**Kick-off: six-port keystone consolidation box**

Our installers run fixed cables from the floor distributor to groups of desks and patch onward from there. They need a small passive box where six of these cables end on keystone jacks. We sell it empty. Jacks, cables, ties and screws are the installer's.

**Must fit**
- Keystone jacks to IEC 60603-7 mounting: hole 14.78 to 15.04 wide and 19.30 to 19.61 mm high, edges 1.22 to 1.54 mm thick.
- The largest usual jack: body 16.7 wide and 20.5 high, 37.6 mm long with its nose. The nose is 14.5 x 16.1 and stands 8.1 mm in front of the hole's edge.
- Cables up to 8 mm, ties up to 3.6 mm wide, wood screws of 4 mm.

**Targets**
- At most 190 x 110 x 40 mm, without cords, so that it fits beside trunking and under desks.
- Mounts on a wall, ceiling, desk or raised floor.
- Each port takes a 30 N plug push, also all six at once, and a 50 N cord tug, outward or away from the wall, without lasting damage.
- A 50 N pull on a fixed cable must not reach the jack's terminals.
- Opens by hand without tools, at 20 to 70 N. One jack can then be changed while the others stay live, with no other cord or cable moved and the box still fixed.
- Cannot be closed the wrong way round.
- Room for a label at each port and for the box's own name.
- Indoors and dry, -20 to +70 °C, UL 94 V-0. No sealing needed.

**Business**
We plan 50,000 a year. This is a cheap product, bought on price, so piece cost and bench time matter a great deal.

We have punching, folding, powder coating and assembly benches in house. Outside we use toolmakers, injection moulders, extruders, die casters, label printers and fastener stockists.

---

**What the brief comes down to**

The jacks set the size and the hands set the loads. The worst cases are 30 N pushing one frame's top edge inward, six such pushes together (180 N), 50 N pulling a frame outward or lifting its top edge away from the wall, and 50 N along a cable. The box must also open over wired cables, so no opening in the removable part may close around a cable or jack.

**Laying out six jacks**

1. **All six ports go in one long wall, with the cables entering opposite.** Each cable then runs straight to its jack.
   - Two rows of three lose on height: two 20.5 mm bodies with a 2 mm floor and roof make 45 mm, against 40 allowed.
   - Three ports in each long wall lose on depth: 110 - 2 x 37.6 leaves 35 mm between the jacks' tails. An 8 mm cable wants a bend radius of about 32 mm, so opposing cables would fight for that gap. Staggered jacks would clear it, but fixed cables and patch cords would then share both walls.

2. **The pitch is 27 mm.** Each jack gets a bay 17.4 wide at the sill, which leaves 9.6 between bays for an 8 mm screw boss. At a pitch of 25 only 7.6 would be left, and the boss would take 0.2 of the 0.35 mm play beside each jack. Six pitches make 162 mm, inside a cover of 166 and a base of 170.

3. **The height is a stack:** floor 2, room below the sill 5, hole 19.45, top bar 5.25, play 0.3, roof 2. That makes 34 mm. The 5 mm lets a jack's tail dip while its lug is hooked in.

4. **The depth is 96 mm.** The jack noses end about flush with the cover's port face. Some 27 mm remains between the largest jack's tail and the middle of its cable tie.

**Where to split the box**

5. **A low base carries everything, and a tall cover brings the walls.** With a deep base and a flat lid, the installer would work down between 32 mm walls. Here the rim is only 10 high, so jacks and ties are open to the fingers. The cover's six arches and six port notches are open at the bottom, so it lifts off without moving a cord.

6. **Both pieces are injection moulded in white V-0 ABS.** Folded steel would need punching, bending and coating for every box. At 50,000 a year two moulds pay, and precoloured resin needs no painting.

**Frames that survive a plug**

7. **The hole is 14.9 x 19.45 in a plate 1.4 thick,** near the middle of each permitted range. This leaves the moulder at least 0.12 mm either way.

8. **A hood 4.5 mm long stands in front of the top bar.** Take the bar as built in at both ends over 15.4 mm.
   - Plate alone, 30 N inward: 30 x 15.4 / 8 = 58 Nmm on 5.25 x 1.4² / 6 = 1.7 mm³, or 34 MPa. ABS yields at about 40, but at 70 °C at only about 25.
   - With the hood, the section is about 12 mm³ and the same push gives about 5 MPa. A 50 N tug outward, all on the bar, gives 96 / 12 = 8 MPa.
   - 50 N away from the wall: a bar 3.25 high, with its hood, would put 96 Nmm on about 3.6 mm³, or 27 MPa, too much at 70 °C. So the bar is 2 mm taller, in its plate only, as a thicker hood would sink: even the plate alone has 1.4 x 5.25² / 6 = 6.4 mm³, and 15 MPa.

9. **Gussets behind each frame run on as low ribs.** The gussets reach 13 mm back at ledge height. The ribs join three screw bosses centred 16.8 mm behind the plates' front faces. With six plugs pushed at once, the bosses hold the base against tipping about its far edge: 180 x 27 / 69 = 70 N, or about 23 N each if the floor were rigid. Two more screw holes hold the cable side.

**Keeping cable pull off the jacks**

10. **Each cable has a tie bridge, level with the ledge.** Its tunnel is 4.2 mm wide at the narrowest and 5.4 high above the floor, for a 3.6 tie. Under 50 N its two legs share the bending: 25 x 3.7 = 93 Nmm on 5 x 2.6² / 6 = 5.6 mm³, or about 16 MPa.

11. **The arches are 8.5 wide and 9 high.** Above the rim 8.4 mm stays clear, enough for an 8 mm cable.

**A cover that holds, yet pulls off**

12. **Four sloped barbs hold the cover.** Screws need a tool, and press-in latches need a second hand or a free side. The barbs sit on tongues below the long walls, and the wall piers between the notches are their springs.
    - Each barb stands out 0.8 and must bend in 0.7 to pass its catch. Even if the shorter cable pier were clamped at the arch's top, the strain would be 1.5 x 2.2 x 0.7 / 14.2² = 1.15%. The wall above also gives, so the true figure is lower.
    - The backs slope at 45°. In a cover 2 mm lower I estimate 4.7 N to bend each barb. Here the wall is 27.6 long from barb to roof instead of 25.6, so at worst the force falls with the cube of that length, to 4.7 x (25.6 / 27.6)³ = 3.75 N. At a friction of 0.3 the cover then comes off at 4 x 3.75 x 1.3 / 0.7 = 28 N, or at 35 N with the full 4.7. Frictions of 0.2 and 0.55 give 22.5 to 28 and 52 to 65 N.
    - The slopes overlap by 0.07 as drawn, which pulls the cover onto its ledge.

13. **The port piers get two ribs each where they carry a tongue.** These piers are 14.2 high and only about 10 wide at the foot. The ribs tie them to the roof.

14. **The frames' cheeks back the port piers.** A pier pushed inward at its foot meets the radius at theirs after 0.4 mm, and the cheeks themselves after 0.7.

15. **The cover fits one way only.** The cable-side tongues are 11 wide and the port-side pockets 6.5. A key below the left end also has a pocket at that end only.

16. **A nick 18 mm wide in the base's left end** lets a finger lift that end first. That takes only about 15 N, and with barbs of 3.75 N and a friction of 0.2 only 15 x 22.5 / 35 = 9.6 N. Barbs stiff enough to make this 20 would bring the straight pull up to 52 x 20 / 9.6 = 108 N, and without the nick the smooth cover is hard to grip; so we must ask the buyer whether 10 N at the nick will do. Four posts with sloped tips guide the cover on.

17. **Labels go into shallow fields on the roof:** six of 9 x 6 at the ports and four of 20 x 6 behind them, all 0.2 deep.

**Making the two mouldings**

- **Cover:** one cavity, parted at the lower edge, no slides. The walls are 2.2 with 1° of draft, and the notch sides flare by 3° so that steel can shut on steel. The barbs stand outside the wall, where the cavity can form their backs. The gate is on the key, and the rim hides its stub.
- **Base:** one cavity, parted at the underside, with one slide whose six fingers form the port openings. Windows in the floor let the core form the catches, the tie tunnels and the room for the jacks' lugs. The ledge is cored from below to avoid a thick, sinking rim. The gate is on the floor's lip in the finger nick.
- **Bought parts:** none beyond resin and packaging.

**Putting it together**

At the factory:
1. Mould both pieces and clip off the gates.
2. Gauge the six frame openings, and look for flash and warp.
3. Press the cover on until four barbs click, then pack.

On site:
1. Pull the cover off and screw the base down, always through the three bosses.
2. End each cable on its jack, latch the jack in its frame and tie the cable to its bridge.
3. Press the cover on, label the ports and test the links.

**Check against the brief**

The model below still opens too easily at the nick, and at worst also with a port pier pressed in: the buyer's answer about the nick, and stiffer ribs on these piers, must be in hand before release.

| Target | Verdict |
|---|---|
| 190 x 110 x 40 mm | Met: 170 x 96 x 34 |
| Keystone hole and edge | Met as drawn: 14.9 x 19.45, 1.4 thick; samples to be gauged |
| Largest jack; 8 mm cable; 3.6 tie; 4 mm screw | Met: bay 17.4 wide; 8.4 clear above the rim; tunnel 4.2; holes 4.5 |
| Any mounting surface | Five holes for 4 mm screws drawn; their grip in each surface, also on a ceiling, to be tested |
| 30 N plug push, one or six | To be tested; about 5 MPa in the bar, port edge expected to lift about 0.25 mm |
| 50 N cord tug | To be tested, also at 70 °C: about 15 MPa in the bar and 19 at the hole's corners, against about 25 |
| 50 N cable pull | To be tested; about 16 MPa in the bridge |
| Opens at 20 to 70 N, no tools | Missed at the nick: only about 15 N, or 10 at worst, below the target, a question for the buyer; 22.5 to 65 N expected in a straight pull, to be tested, but only 17 at worst with a port pier pressed in |
| One jack changed, others live | Met: all openings in the cover are open below |
| No wrong closing | Met: the wide tongues and the key miss their pockets |
| Labels | Met: ten fields |
| V-0, -20 to +70 °C | V-0 ABS specified, grade still to be named: its V-0 listing must reach down to the thinnest walls, about 0.9 mm at the foot of the cover's ribs and 0.6 at the posts' tips; temperature to be tested |
| Low price | Not costed; two mouldings, one slide, no fasteners |

**Trade-offs I accept, and one point still open**

- The corners of the keystone hole may reach about 19 MPa under the 50 N lift, which leaves little margin at 70 °C. With a bar 3.25 high they would reach about 35, and the taller one brings this to 35 x 15 / 27. The corner between cheek and ledge has a radius of only 0.3, as a larger one could touch the cover's piers.
- About 8 to 10 N pressed on a port pier that has a tongue can free its barb. The other three then hold only 3 x 3.75 x 1.2 / 0.8 = 17 N at worst, under the 20 asked. This one is open: stiffer ribs on these piers must be worked out before release, within the 70 N limit.
- Moulding scatter can use up the 0.07 overlap and leave the cover about 0.1 mm loose.

design.py (build123d, millimetres) builds the pieces and their assembly, and ends with product, the parts list, where each made piece names the folder of its shop programs. Its other words: bodies: what moves as one, the first standing still; joints: a tree, each at 0 in the pose drawn; holds_by: the pair that keeps a setting, or hand, or load; stops: copies that meet at the end of a range; followers: pushed along until they touch; order: each copy with the way it comes from, and how far; show: about six seconds of the product at work; comes_out: pulls right out; limbs: a latch, tab or flap that bends as part of its piece; yearly: how many are made in a year; spec: the ratings, loads, sizes and flows of such a product; tools: tool points with their payload.

FILE: design.py
"""Six-port keystone consolidation box: a moulded base with six frames, and a snap-on cover."""
from math import radians, tan

from build123d import *


MATERIAL = "ABS V0"
LENGTH, DEPTH, HEIGHT = 170, 96, 34
PORTS, PITCH = 6, 27
WALL = 2.2
FLOOR, ROOF, RIB, ROOT_R, PLAY = 2, 2, 1.2, 0.5, 0.3
DRAFT, RIB_DRAFT, SHUT_DRAFT = 1, 0.5, 3  # degrees: walls, ribs, and where steel shuts on steel

# Base
BASE_R, RIM_H, RIM_R = 5, 10, 1.3
SEAT, LEDGE_W = 9.4, 4.8  # the ledge that the cover stands on: its height, and its width with the rim
SKIRT, GROOVE_W, GROOVE_H = 1.7, 1.5, 7.9  # the ledge is cored from below
SCREW_D, BOSS_D = 4.5, 8  # for wall screws of 4
SCREW_X, BOSS_Y, SCREW_Y = 2 * PITCH, 21, -30  # three bosses between the frames, two holes on the cable side
NICK_W = 18  # a finger reaches under the cover's edge at the left end

# Cover
INSET, COVER_R, TOP_R = 2, 3, 2.5
COVER_L, COVER_D, COVER_H = LENGTH - 2 * INSET, DEPTH - 2 * INSET, HEIGHT - SEAT
ROOM_R, ROOF_R = 1.6, 1.1  # inside corners
ARCH_W, ARCH_H = 8.5, 9  # their sides flare by the shut-off draft
PORT_W, PORT_H, PORT_R = 15.4, 14.2, 1  # frames a keystone face of 14.5 x 16
FIELD_W, FIELD_R, FIELD_DEEP = 6, 0.8, 0.2  # label fields
TAG_L, TAG_Y = 9, 39  # a short one at each port
LABEL_L, LABEL_Y, TITLE_Y = 20, -18, -32.5  # three long ones in a row, and one before them
KEY_W, KEY_H, KEY_Y, STUB = 9, 2.5, 25, 0.7  # a tab under the left end keys the cover and hides its gate's stub

# Keystone hole: 14.78 to 15.04 by 19.30 to 19.61, with edges 1.22 to 1.54 thick. The jack sits lug down, latch up.
HOLE_W, HOLE_H, HOLE_R, PLATE = 14.9, 19.45, 0.8, 1.4
NOSE, JACK_W, HOOK_H = 8.2, 17.4, 1.4  # a jack's room: before the plate, across, and over the hole for its latch
SILL, FRAME_W, FRAME_H, FRAME_Y = 7, 20.4, HEIGHT - ROOF - PLAY, COVER_D / 2 - NOSE
HOOD_L, HOOD_H, GUSSET_L, RIB_L = 4.5, FRAME_H - 2, 13, 44  # the plate alone stands 2 over the hood
PIER_GAP = 0.7  # a pier between two ports gives so far until it meets the frames' cheeks
CHEEK_R = 0.3  # in the corner between cheek and ledge, drawn as two flats

# Tie bridges, and the posts that guide the cover
BRIDGE_W, BRIDGE_L, BRIDGE_Y, TUNNEL_L = 5, 10, -19, 5
POST_W, POST_T, POST_LEAD = 8, 1.2, 2
POST_H, POST_DEEP, POST_Y = 14.5, 5.5, -37

# Catches: tongues below four piers, which are their springs. The barbs' sloped backs draw the cover down, and yield to a pull.
CABLE_TONGUE_W, PORT_TONGUE_W = 11, 5.5
TONGUE_X, TONGUE_L, TIP_T = 2 * PITCH, 7.4, 1.4
BARB, BARB_DROP, BARB_LAND = 0.8, 5, 0.4
LEAD_IN, LEAD_OUT = 30, 45  # degrees from the way of the pull
PRELOAD, CATCH_GAP = 0.07, 0.1  # the barbs are drawn so far into their catches, whose noses stand so far off the tongues
POCKET_GAP, POCKET_BACK = 0.5, WALL + 1
BRACE, BRACE_T, BRACE_GAP = 0.75, 1.3, 4  # two ribs stiffen each tall pier that has a tongue
BRACE_H, BRACE_L = 8, 50  # they tie it to the roof, and run out under it

FOOT, BEHIND = (Align.CENTER, Align.MIN), (Align.CENTER, Align.MAX)
NICK, KEY = (Rot(Z=90) * Pos(y, COVER_L / 2) for y in (0, KEY_Y))  # on the cover's left face, with +y outward
BOSSES = [(x, BOSS_Y) for x in (-SCREW_X, 0, SCREW_X)]


def lean(height, angle=DRAFT):
    return height * tan(radians(angle))


def ports(y=0):
    return [((i - (PORTS - 1) / 2) * PITCH, y) for i in range(PORTS)]


def catches():
    """Each catch's width and place: on the cover's outer face, with +y outward."""
    return [(width, Rot(Z=turn) * Pos(x, COVER_D / 2))
            for width, turn in ((CABLE_TONGUE_W, 180), (PORT_TONGUE_W, 0)) for x in (-TONGUE_X, TONGUE_X)]


def ramp(out, shift=0, level=0):
    """The point (y, z) that lies so far out on a barb's sloped back; with a shift inward, on its catch."""
    return out, level - BARB_DROP + (BARB - shift - out) / tan(radians(LEAD_OUT))


def blade(profile, width, root, tip, draft=SHUT_DRAFT):
    """A profile (y, z) that is width across at the height root, and narrows toward the height tip."""
    wide, narrow = width / 2, width / 2 - lean(abs(tip - root), draft)
    with BuildPart() as part:
        with BuildSketch(Plane.YZ):
            Polygon(*profile, align=None)
        extrude(amount=width, both=True)
        with BuildSketch(Plane.XZ):
            Polygon((-wide, root), (wide, root), (narrow, tip), (-narrow, tip), align=None)
        extrude(amount=DEPTH, both=True, mode=Mode.INTERSECT)
    return part.part


def frame():
    """The block of a keystone frame, whose plate has its front at y = 0. Its sides run on behind as gussets and low ribs;
    in front they are cheeks that carry a hood over the top bar and back the cover's piers."""
    toe, boss = NOSE - WALL, BOSS_Y - FRAME_Y - BOSS_D / 2
    cheek, thinning = toe - PIER_GAP, lean(FRAME_H - SILL, RIB_DRAFT)
    side = [(-RIB_L, FLOOR), (toe, FLOOR), (toe, SEAT), (cheek + CHEEK_R, SEAT),
            (cheek + 0.3 * CHEEK_R, SEAT + 0.3 * CHEEK_R), (cheek, SEAT + CHEEK_R), (HOOD_L, HOOD_H),
            (thinning + lean(FRAME_H - HOOD_H, RIB_DRAFT), HOOD_H), (thinning, FRAME_H),
            (-PLATE - RIB, FRAME_H), (-GUSSET_L, SEAT), (boss, SEAT)]
    bay = [(-RIB_L, 0), (-PLATE - lean(SILL, RIB_DRAFT), 0), (thinning - PLATE, FRAME_H), (-RIB_L, FRAME_H)]
    with BuildPart() as part:
        add(blade(side, FRAME_W, FLOOR, FRAME_H, RIB_DRAFT))
        add(blade(bay, JACK_W + 2 * thinning, FRAME_H, 0, RIB_DRAFT), mode=Mode.SUBTRACT)
    return part.part


def mouths(reach=NOSE + 2 * INSET):
    """The keystone holes, and the flared mouths that lead to them through rim, ledge and cheeks."""
    front = Plane.XZ.rotated((-RIB_DRAFT, 0, 0))  # parallel to the plate's drafted back
    with BuildPart() as mouth:
        with BuildSketch(front) as outline:
            Rectangle(PORT_W, HOLE_H + HOOK_H, align=FOOT)
            fillet(outline.vertices().group_by(Axis.Y)[-1], PORT_R)
        extrude(amount=-reach, taper=-SHUT_DRAFT)
        with BuildSketch(Plane.XZ.offset(PLATE)) as outline:
            Rectangle(HOLE_W, HOLE_H, align=FOOT)
            fillet(outline.vertices().group_by(Axis.Y)[-1], HOLE_R)
        extrude(amount=-2 * PLATE)
    return [Pos(x, y, SILL) * mouth.part for x, y in ports(FRAME_Y)]


def post():
    """A guide for the cover; its guiding face lies at y = 0 and looks toward +y."""
    with BuildPart() as part:
        with BuildSketch(Plane.XY.offset(FLOOR)):
            Rectangle(POST_W, POST_DEEP, align=BEHIND)
        extrude(amount=POST_H - FLOOR, taper=RIB_DRAFT)
        with BuildSketch(Plane.XY.offset(POST_H)), Locations((0, -POST_T)):
            Rectangle(POST_W - 2 * RIB, POST_DEEP, align=BEHIND)
        extrude(amount=FLOOR - POST_H, taper=RIB_DRAFT, mode=Mode.SUBTRACT)
        with BuildSketch(Plane.YZ):
            Polygon((0, POST_H - POST_LEAD), (0, POST_H), (-POST_T / 2, POST_H), align=None)
        extrude(amount=POST_W, both=True, mode=Mode.SUBTRACT)
    return part.part


def pockets():
    """What is sunk into the ledge from above: room for the tongues to bend, for the key, and for a finger."""
    nose = ramp(CATCH_GAP, PRELOAD, SEAT)
    low = SEAT - KEY_H - POCKET_GAP
    tongue = [(-POCKET_BACK, nose[1]), nose, (PLAY + CATCH_GAP, RIM_H), (-POCKET_BACK, RIM_H)]
    key = [(-POCKET_BACK, low), (STUB, low), (STUB + lean(RIM_H - low), RIM_H), (-POCKET_BACK, RIM_H)]
    nick = [(lean(RIM_H - FLOOR) - WALL, FLOOR), (2 * INSET, FLOOR), (2 * INSET, RIM_H), (-WALL, RIM_H)]
    return [*(place * blade(tongue, width + 2 * POCKET_GAP, RIM_H, nose[1]) for width, place in catches()),
            KEY * blade(key, KEY_W + 2 * POCKET_GAP, RIM_H, low),
            NICK * blade(nick, NICK_W, RIM_H, FLOOR, DRAFT)]


def coring():
    """All that is hollowed from the base's underside."""
    inner, back = SKIRT + GROOVE_W - lean(GROOVE_H), -POCKET_BACK
    nose, heel = ramp(CATCH_GAP, PRELOAD, SEAT), ramp(BARB + CATCH_GAP, PRELOAD, SEAT)
    catch = [(back - lean(nose[1], SHUT_DRAFT), 0), (heel[0] + lean(heel[1]), 0), heel, nose, (back, nose[1])]
    ledge = NOSE + INSET - LEDGE_W
    window = [(-lean(SILL, RIB_DRAFT), 0), (ledge, 0), (ledge - lean(SILL), SILL), (0, SILL)]
    with BuildPart() as part:
        with BuildSketch():  # the groove under the ledge
            RectangleRounded(LENGTH - 2 * SKIRT, DEPTH - 2 * SKIRT, BASE_R - SKIRT)
        extrude(amount=GROOVE_H, taper=DRAFT)
        with BuildSketch(Plane.XY.offset(GROOVE_H)):
            RectangleRounded(LENGTH - 2 * inner, DEPTH - 2 * inner, BASE_R - inner)
        extrude(amount=-GROOVE_H, taper=DRAFT, mode=Mode.SUBTRACT)
        fillet(part.edges().group_by(Axis.Z)[-1], ROOT_R)
        with BuildSketch(Plane.XY.offset(GROOVE_H)):  # it is lower under the ports and the key
            with Locations(ports(DEPTH / 2)):
                Rectangle(FRAME_W, 2 * LEDGE_W)
            with Locations(KEY):
                Rectangle(KEY_W + 2 * POCKET_GAP + 2 * SKIRT, 2 * LEDGE_W)
        extrude(amount=SILL - FLOOR - GROOVE_H, taper=DRAFT, mode=Mode.SUBTRACT)
        with BuildSketch(Plane.XY.offset(GROOVE_H)):  # and stops a wall short of the catches and the nick
            for width, place in catches():
                with Locations(place):
                    Rectangle(width + 4 * POCKET_GAP + 2 * RIB, 2 * LEDGE_W)
            with Locations(NICK):
                Rectangle(NICK_W + 2 * SKIRT, 2 * LEDGE_W)
        extrude(amount=-GROOVE_H, taper=DRAFT, mode=Mode.SUBTRACT)
        for width, place in catches():  # the barbs bear on the sloped roofs of these windows
            add(place * blade(catch, width + 4 * POCKET_GAP, 0, nose[1]))
        with Locations(ports(FRAME_Y)):  # windows from sill to ledge, for the jacks' lugs
            add(blade(window, HOLE_W, 0, SILL, DRAFT))
        with BuildSketch(), Locations(ports(BRIDGE_Y)):  # tunnels for the cable ties
            Rectangle(BRIDGE_W + RIB, TUNNEL_L)
        extrude(amount=SEAT - FLOOR, taper=SHUT_DRAFT)
        with BuildSketch(), Locations((-SCREW_X, SCREW_Y), (SCREW_X, SCREW_Y)):
            Circle(SCREW_D / 2)
        extrude(amount=FLOOR)
        with BuildSketch(Plane.XY.offset(SEAT)), Locations(BOSSES):
            Circle(SCREW_D / 2)
        extrude(amount=-SEAT, taper=-DRAFT)
    return part.part


def make_base():
    guide = INSET + WALL + PLAY
    with BuildPart() as base:
        with BuildSketch():
            RectangleRounded(LENGTH, DEPTH, BASE_R)
        extrude(amount=RIM_H, taper=DRAFT)
        fillet(base.edges().group_by(Axis.Z)[-1], RIM_R)
        with BuildSketch(Plane.XY.offset(RIM_H)):
            RectangleRounded(COVER_L + 2 * PLAY, COVER_D + 2 * PLAY, COVER_R + PLAY)
        extrude(amount=SEAT - RIM_H, taper=DRAFT, mode=Mode.SUBTRACT)
        with BuildSketch(Plane.XY.offset(SEAT)):
            RectangleRounded(LENGTH - 2 * LEDGE_W, DEPTH - 2 * LEDGE_W, ROOM_R)
        extrude(amount=FLOOR - SEAT, taper=DRAFT, mode=Mode.SUBTRACT)
        fillet(base.edges().filter_by_position(Axis.Z, FLOOR - PLAY, FLOOR + PLAY), 2 * ROOT_R)

        with Locations(ports(FRAME_Y)):  # keystone frames
            add(frame())
        with BuildSketch(Plane.XY.offset(FLOOR)):
            with Locations(ports(BRIDGE_Y)):  # tie bridges
                Rectangle(BRIDGE_W, BRIDGE_L)
            with Locations(BOSSES):  # each screw boss ties the ribs of two frames
                Circle(BOSS_D / 2)
            with Locations(NICK * Pos(0, -WALL)):  # the wall behind the finger nick
                Rectangle(NICK_W + 2 * FLOOR, 2 * SKIRT)
        extrude(amount=SEAT - FLOOR, taper=DRAFT)
        for side in (-1, 1):  # four posts on the cable side
            end, outward = side * (LENGTH / 2 - guide), Rot(Z=-side * 90)
            with Locations(Pos(side * PITCH, guide - DEPTH / 2) * Rot(Z=180), Pos(end, POST_Y) * outward):
                add(post())
        add([*pockets(), *mouths(), coring()], mode=Mode.SUBTRACT)
    return base.part


def shell(wall, roof, corner, edge):
    """The cover's outer body, or that less its wall and roof."""
    with BuildPart() as part:
        with BuildSketch():
            RectangleRounded(COVER_L - 2 * wall, COVER_D - 2 * wall, corner)
        extrude(amount=COVER_H - roof, taper=DRAFT)
        fillet(part.edges().group_by(Axis.Z)[-1], edge)
    return part.part


def room():
    """The cover's hollow, less the ribs that brace the two port catches."""
    roof, knee = COVER_H - ROOF, COVER_H - ROOF - BRACE_H
    brace = [(0, 0), (0, roof), (-BRACE_L, roof), (-WALL - BRACE - lean(knee), knee), (-WALL - BRACE, 0)]
    with BuildPart() as part:
        add(shell(WALL, ROOF, ROOM_R, ROOF_R))
        with Locations((-TONGUE_X, COVER_D / 2), (TONGUE_X, COVER_D / 2)), GridLocations(BRACE_GAP, 0, 2, 1):
            add(blade(brace, BRACE_T, roof, 0, RIB_DRAFT), mode=Mode.SUBTRACT)
    return part.part


def notches(side):
    """The cable arches (side -1) or the port notches (side 1); both are open at the bottom."""
    with BuildPart() as part:
        with BuildSketch(Plane.XZ.offset(-side * COVER_D / 2)) as outline, Locations(ports()):
            width, height = (ARCH_W, ARCH_H - ARCH_W / 2) if side < 0 else (PORT_W, PORT_H)
            Trapezoid(width + 2 * lean(height, SHUT_DRAFT), height, 90 - SHUT_DRAFT, align=FOOT)
            if side < 0:
                with Locations((0, height)):
                    Circle(width / 2)
            else:
                fillet(outline.vertices().group_by(Axis.Y)[-1], PORT_R)
        extrude(amount=2 * WALL, both=True)
    return part.part


def make_cover():
    tongue = [(0, 0), (-WALL, 0), (-TIP_T, -TONGUE_L), (BARB - lean(TONGUE_L - BARB_DROP - BARB_LAND, LEAD_IN), -TONGUE_L),
              (BARB, -BARB_DROP - BARB_LAND), ramp(BARB), ramp(lean(BARB_DROP, RIB_DRAFT))]
    key = [(0, 0), (-WALL, 0), (lean(KEY_H, SHUT_DRAFT) - WALL, -KEY_H), (-lean(KEY_H), -KEY_H)]
    with BuildPart() as cover:
        add(shell(0, 0, COVER_R, TOP_R))
        add([room(), notches(-1)], mode=Mode.SUBTRACT)
        add(notches(1), mode=Mode.SUBTRACT)
        with BuildSketch(Plane.XY.offset(COVER_H)):  # label fields
            with Locations(ports(TAG_Y)):
                RectangleRounded(TAG_L, FIELD_W, FIELD_R)
            with Locations((-2 * PITCH, LABEL_Y), (0, LABEL_Y), (2 * PITCH, LABEL_Y), (0, TITLE_Y)):
                RectangleRounded(LABEL_L, FIELD_W, FIELD_R)
        extrude(amount=-FIELD_DEEP, mode=Mode.SUBTRACT)
        for width, place in catches():
            add(place * blade(tongue, width, 0, -TONGUE_L))
        add(KEY * blade(key, KEY_W, 0, -KEY_H))
    return cover.part


if __name__ == "__main__":
    base, cover = make_base(), make_cover()
    assembly = Compound(children=[
        Location((0, 0, 0)) * base,  # Base-1
        Location((0, 0, SEAT)) * cover,  # Cover-1
    ])


def catch(name, x, side, notch_h, angle):
    """The pier between two notches bends inward as its barb rides over the catch."""
    y, root = side * COVER_D / 2, notch_h - 0.1
    return {"name": name, "of": "Cover-1", "at": [x, y, SEAT + root], "axis": [-side, 0, 0], "range": [0, angle],
            "box": [[x - PITCH / 2, y - 3 * WALL, -TONGUE_L - 1], [x + PITCH / 2, y + 3 * WALL, root]]}


CATCHES = [catch(f"{wall} catch {hand}", x, *sizes) for wall, *sizes in (("cable", -1, ARCH_H, 3.2), ("port", 1, PORT_H, 2.3))
           for hand, x in (("left", -TONGUE_X), ("right", TONGUE_X))]
LIFT = 70
WHITE = "#f4f3f0 plastic"

product = {
    "name": "Six-port keystone consolidation box",
    "yearly": 50000,
    "pieces": {"Base": {"folder": "base", "material": MATERIAL, "finish": WHITE},
               "Cover": {"folder": "cover", "material": MATERIAL, "finish": WHITE}},
    "bodies": {"base": ["Base-1"], "cover": ["Cover-1"]},
    "joints": [{"name": "lift", "type": "slide", "on": "base", "moves": "cover", "at": [0, 0, SEAT], "axis": [0, 0, 1],
                "range": [0, LIFT], "comes_out": True, "holds_by": ["port catch left", "Base-1"]}],
    "stops": [{"joint": "lift", "at": 0, "between": ["Cover-1", "Base-1"]}],
    "limbs": CATCHES,
    "followers": [{"joint": limb["name"], "between": [limb["name"], "Base-1"], "toward": -1} for limb in CATCHES],
    "order": [{"put": ["Base-1"]}, {"put": ["Cover-1"], "from": [0, 0, 1], "travel": HEIGHT}],
    "show": [{"move": {"lift": TONGUE_L}, "seconds": 1}, {"move": {"lift": LIFT}, "seconds": 1.5}, {"move": {"lift": LIFT}, "seconds": 1},
             {"move": {"lift": TONGUE_L}, "seconds": 1.5}, {"move": {"lift": 0}, "seconds": 1}],
    "spec": {"size": [LENGTH, None, None], "celsius": [-20, 70],
             "mates": [["Base-1", "keystone hole"]],
             # Nothing is pressed to open it: a straight pull of about 28 to 35 N frees the cover, or a finger's 10 to 15 N in the nick one end of it
             "swap": {"pull": [0, 0, 1], "grip": "Cover-1", "tools": False},
             "loads": [  # a plug's push and a cord's tug on a frame's top bar, a cord's pull on its upright, a cable's pull on its bridge
                 {"on": "Base-1", "newtons": 30, "way": [0, -1, 0], "at": [PITCH / 2, FRAME_Y, SILL + HOLE_H + HOOK_H / 2]},
                 {"on": "Base-1", "newtons": 50, "way": [0, 0, 1], "at": [PITCH / 2, FRAME_Y - PLATE / 2, SILL + HOLE_H]},
                 {"on": "Base-1", "newtons": 50, "way": [0, 1, 0], "at": [(PITCH + JACK_W) / 2, FRAME_Y - PLATE, SILL + HOLE_H / 2]},
                 {"on": "Base-1", "newtons": 50, "way": [0, -1, 0], "at": [PITCH / 2, BRIDGE_Y, SEAT]}]},
}
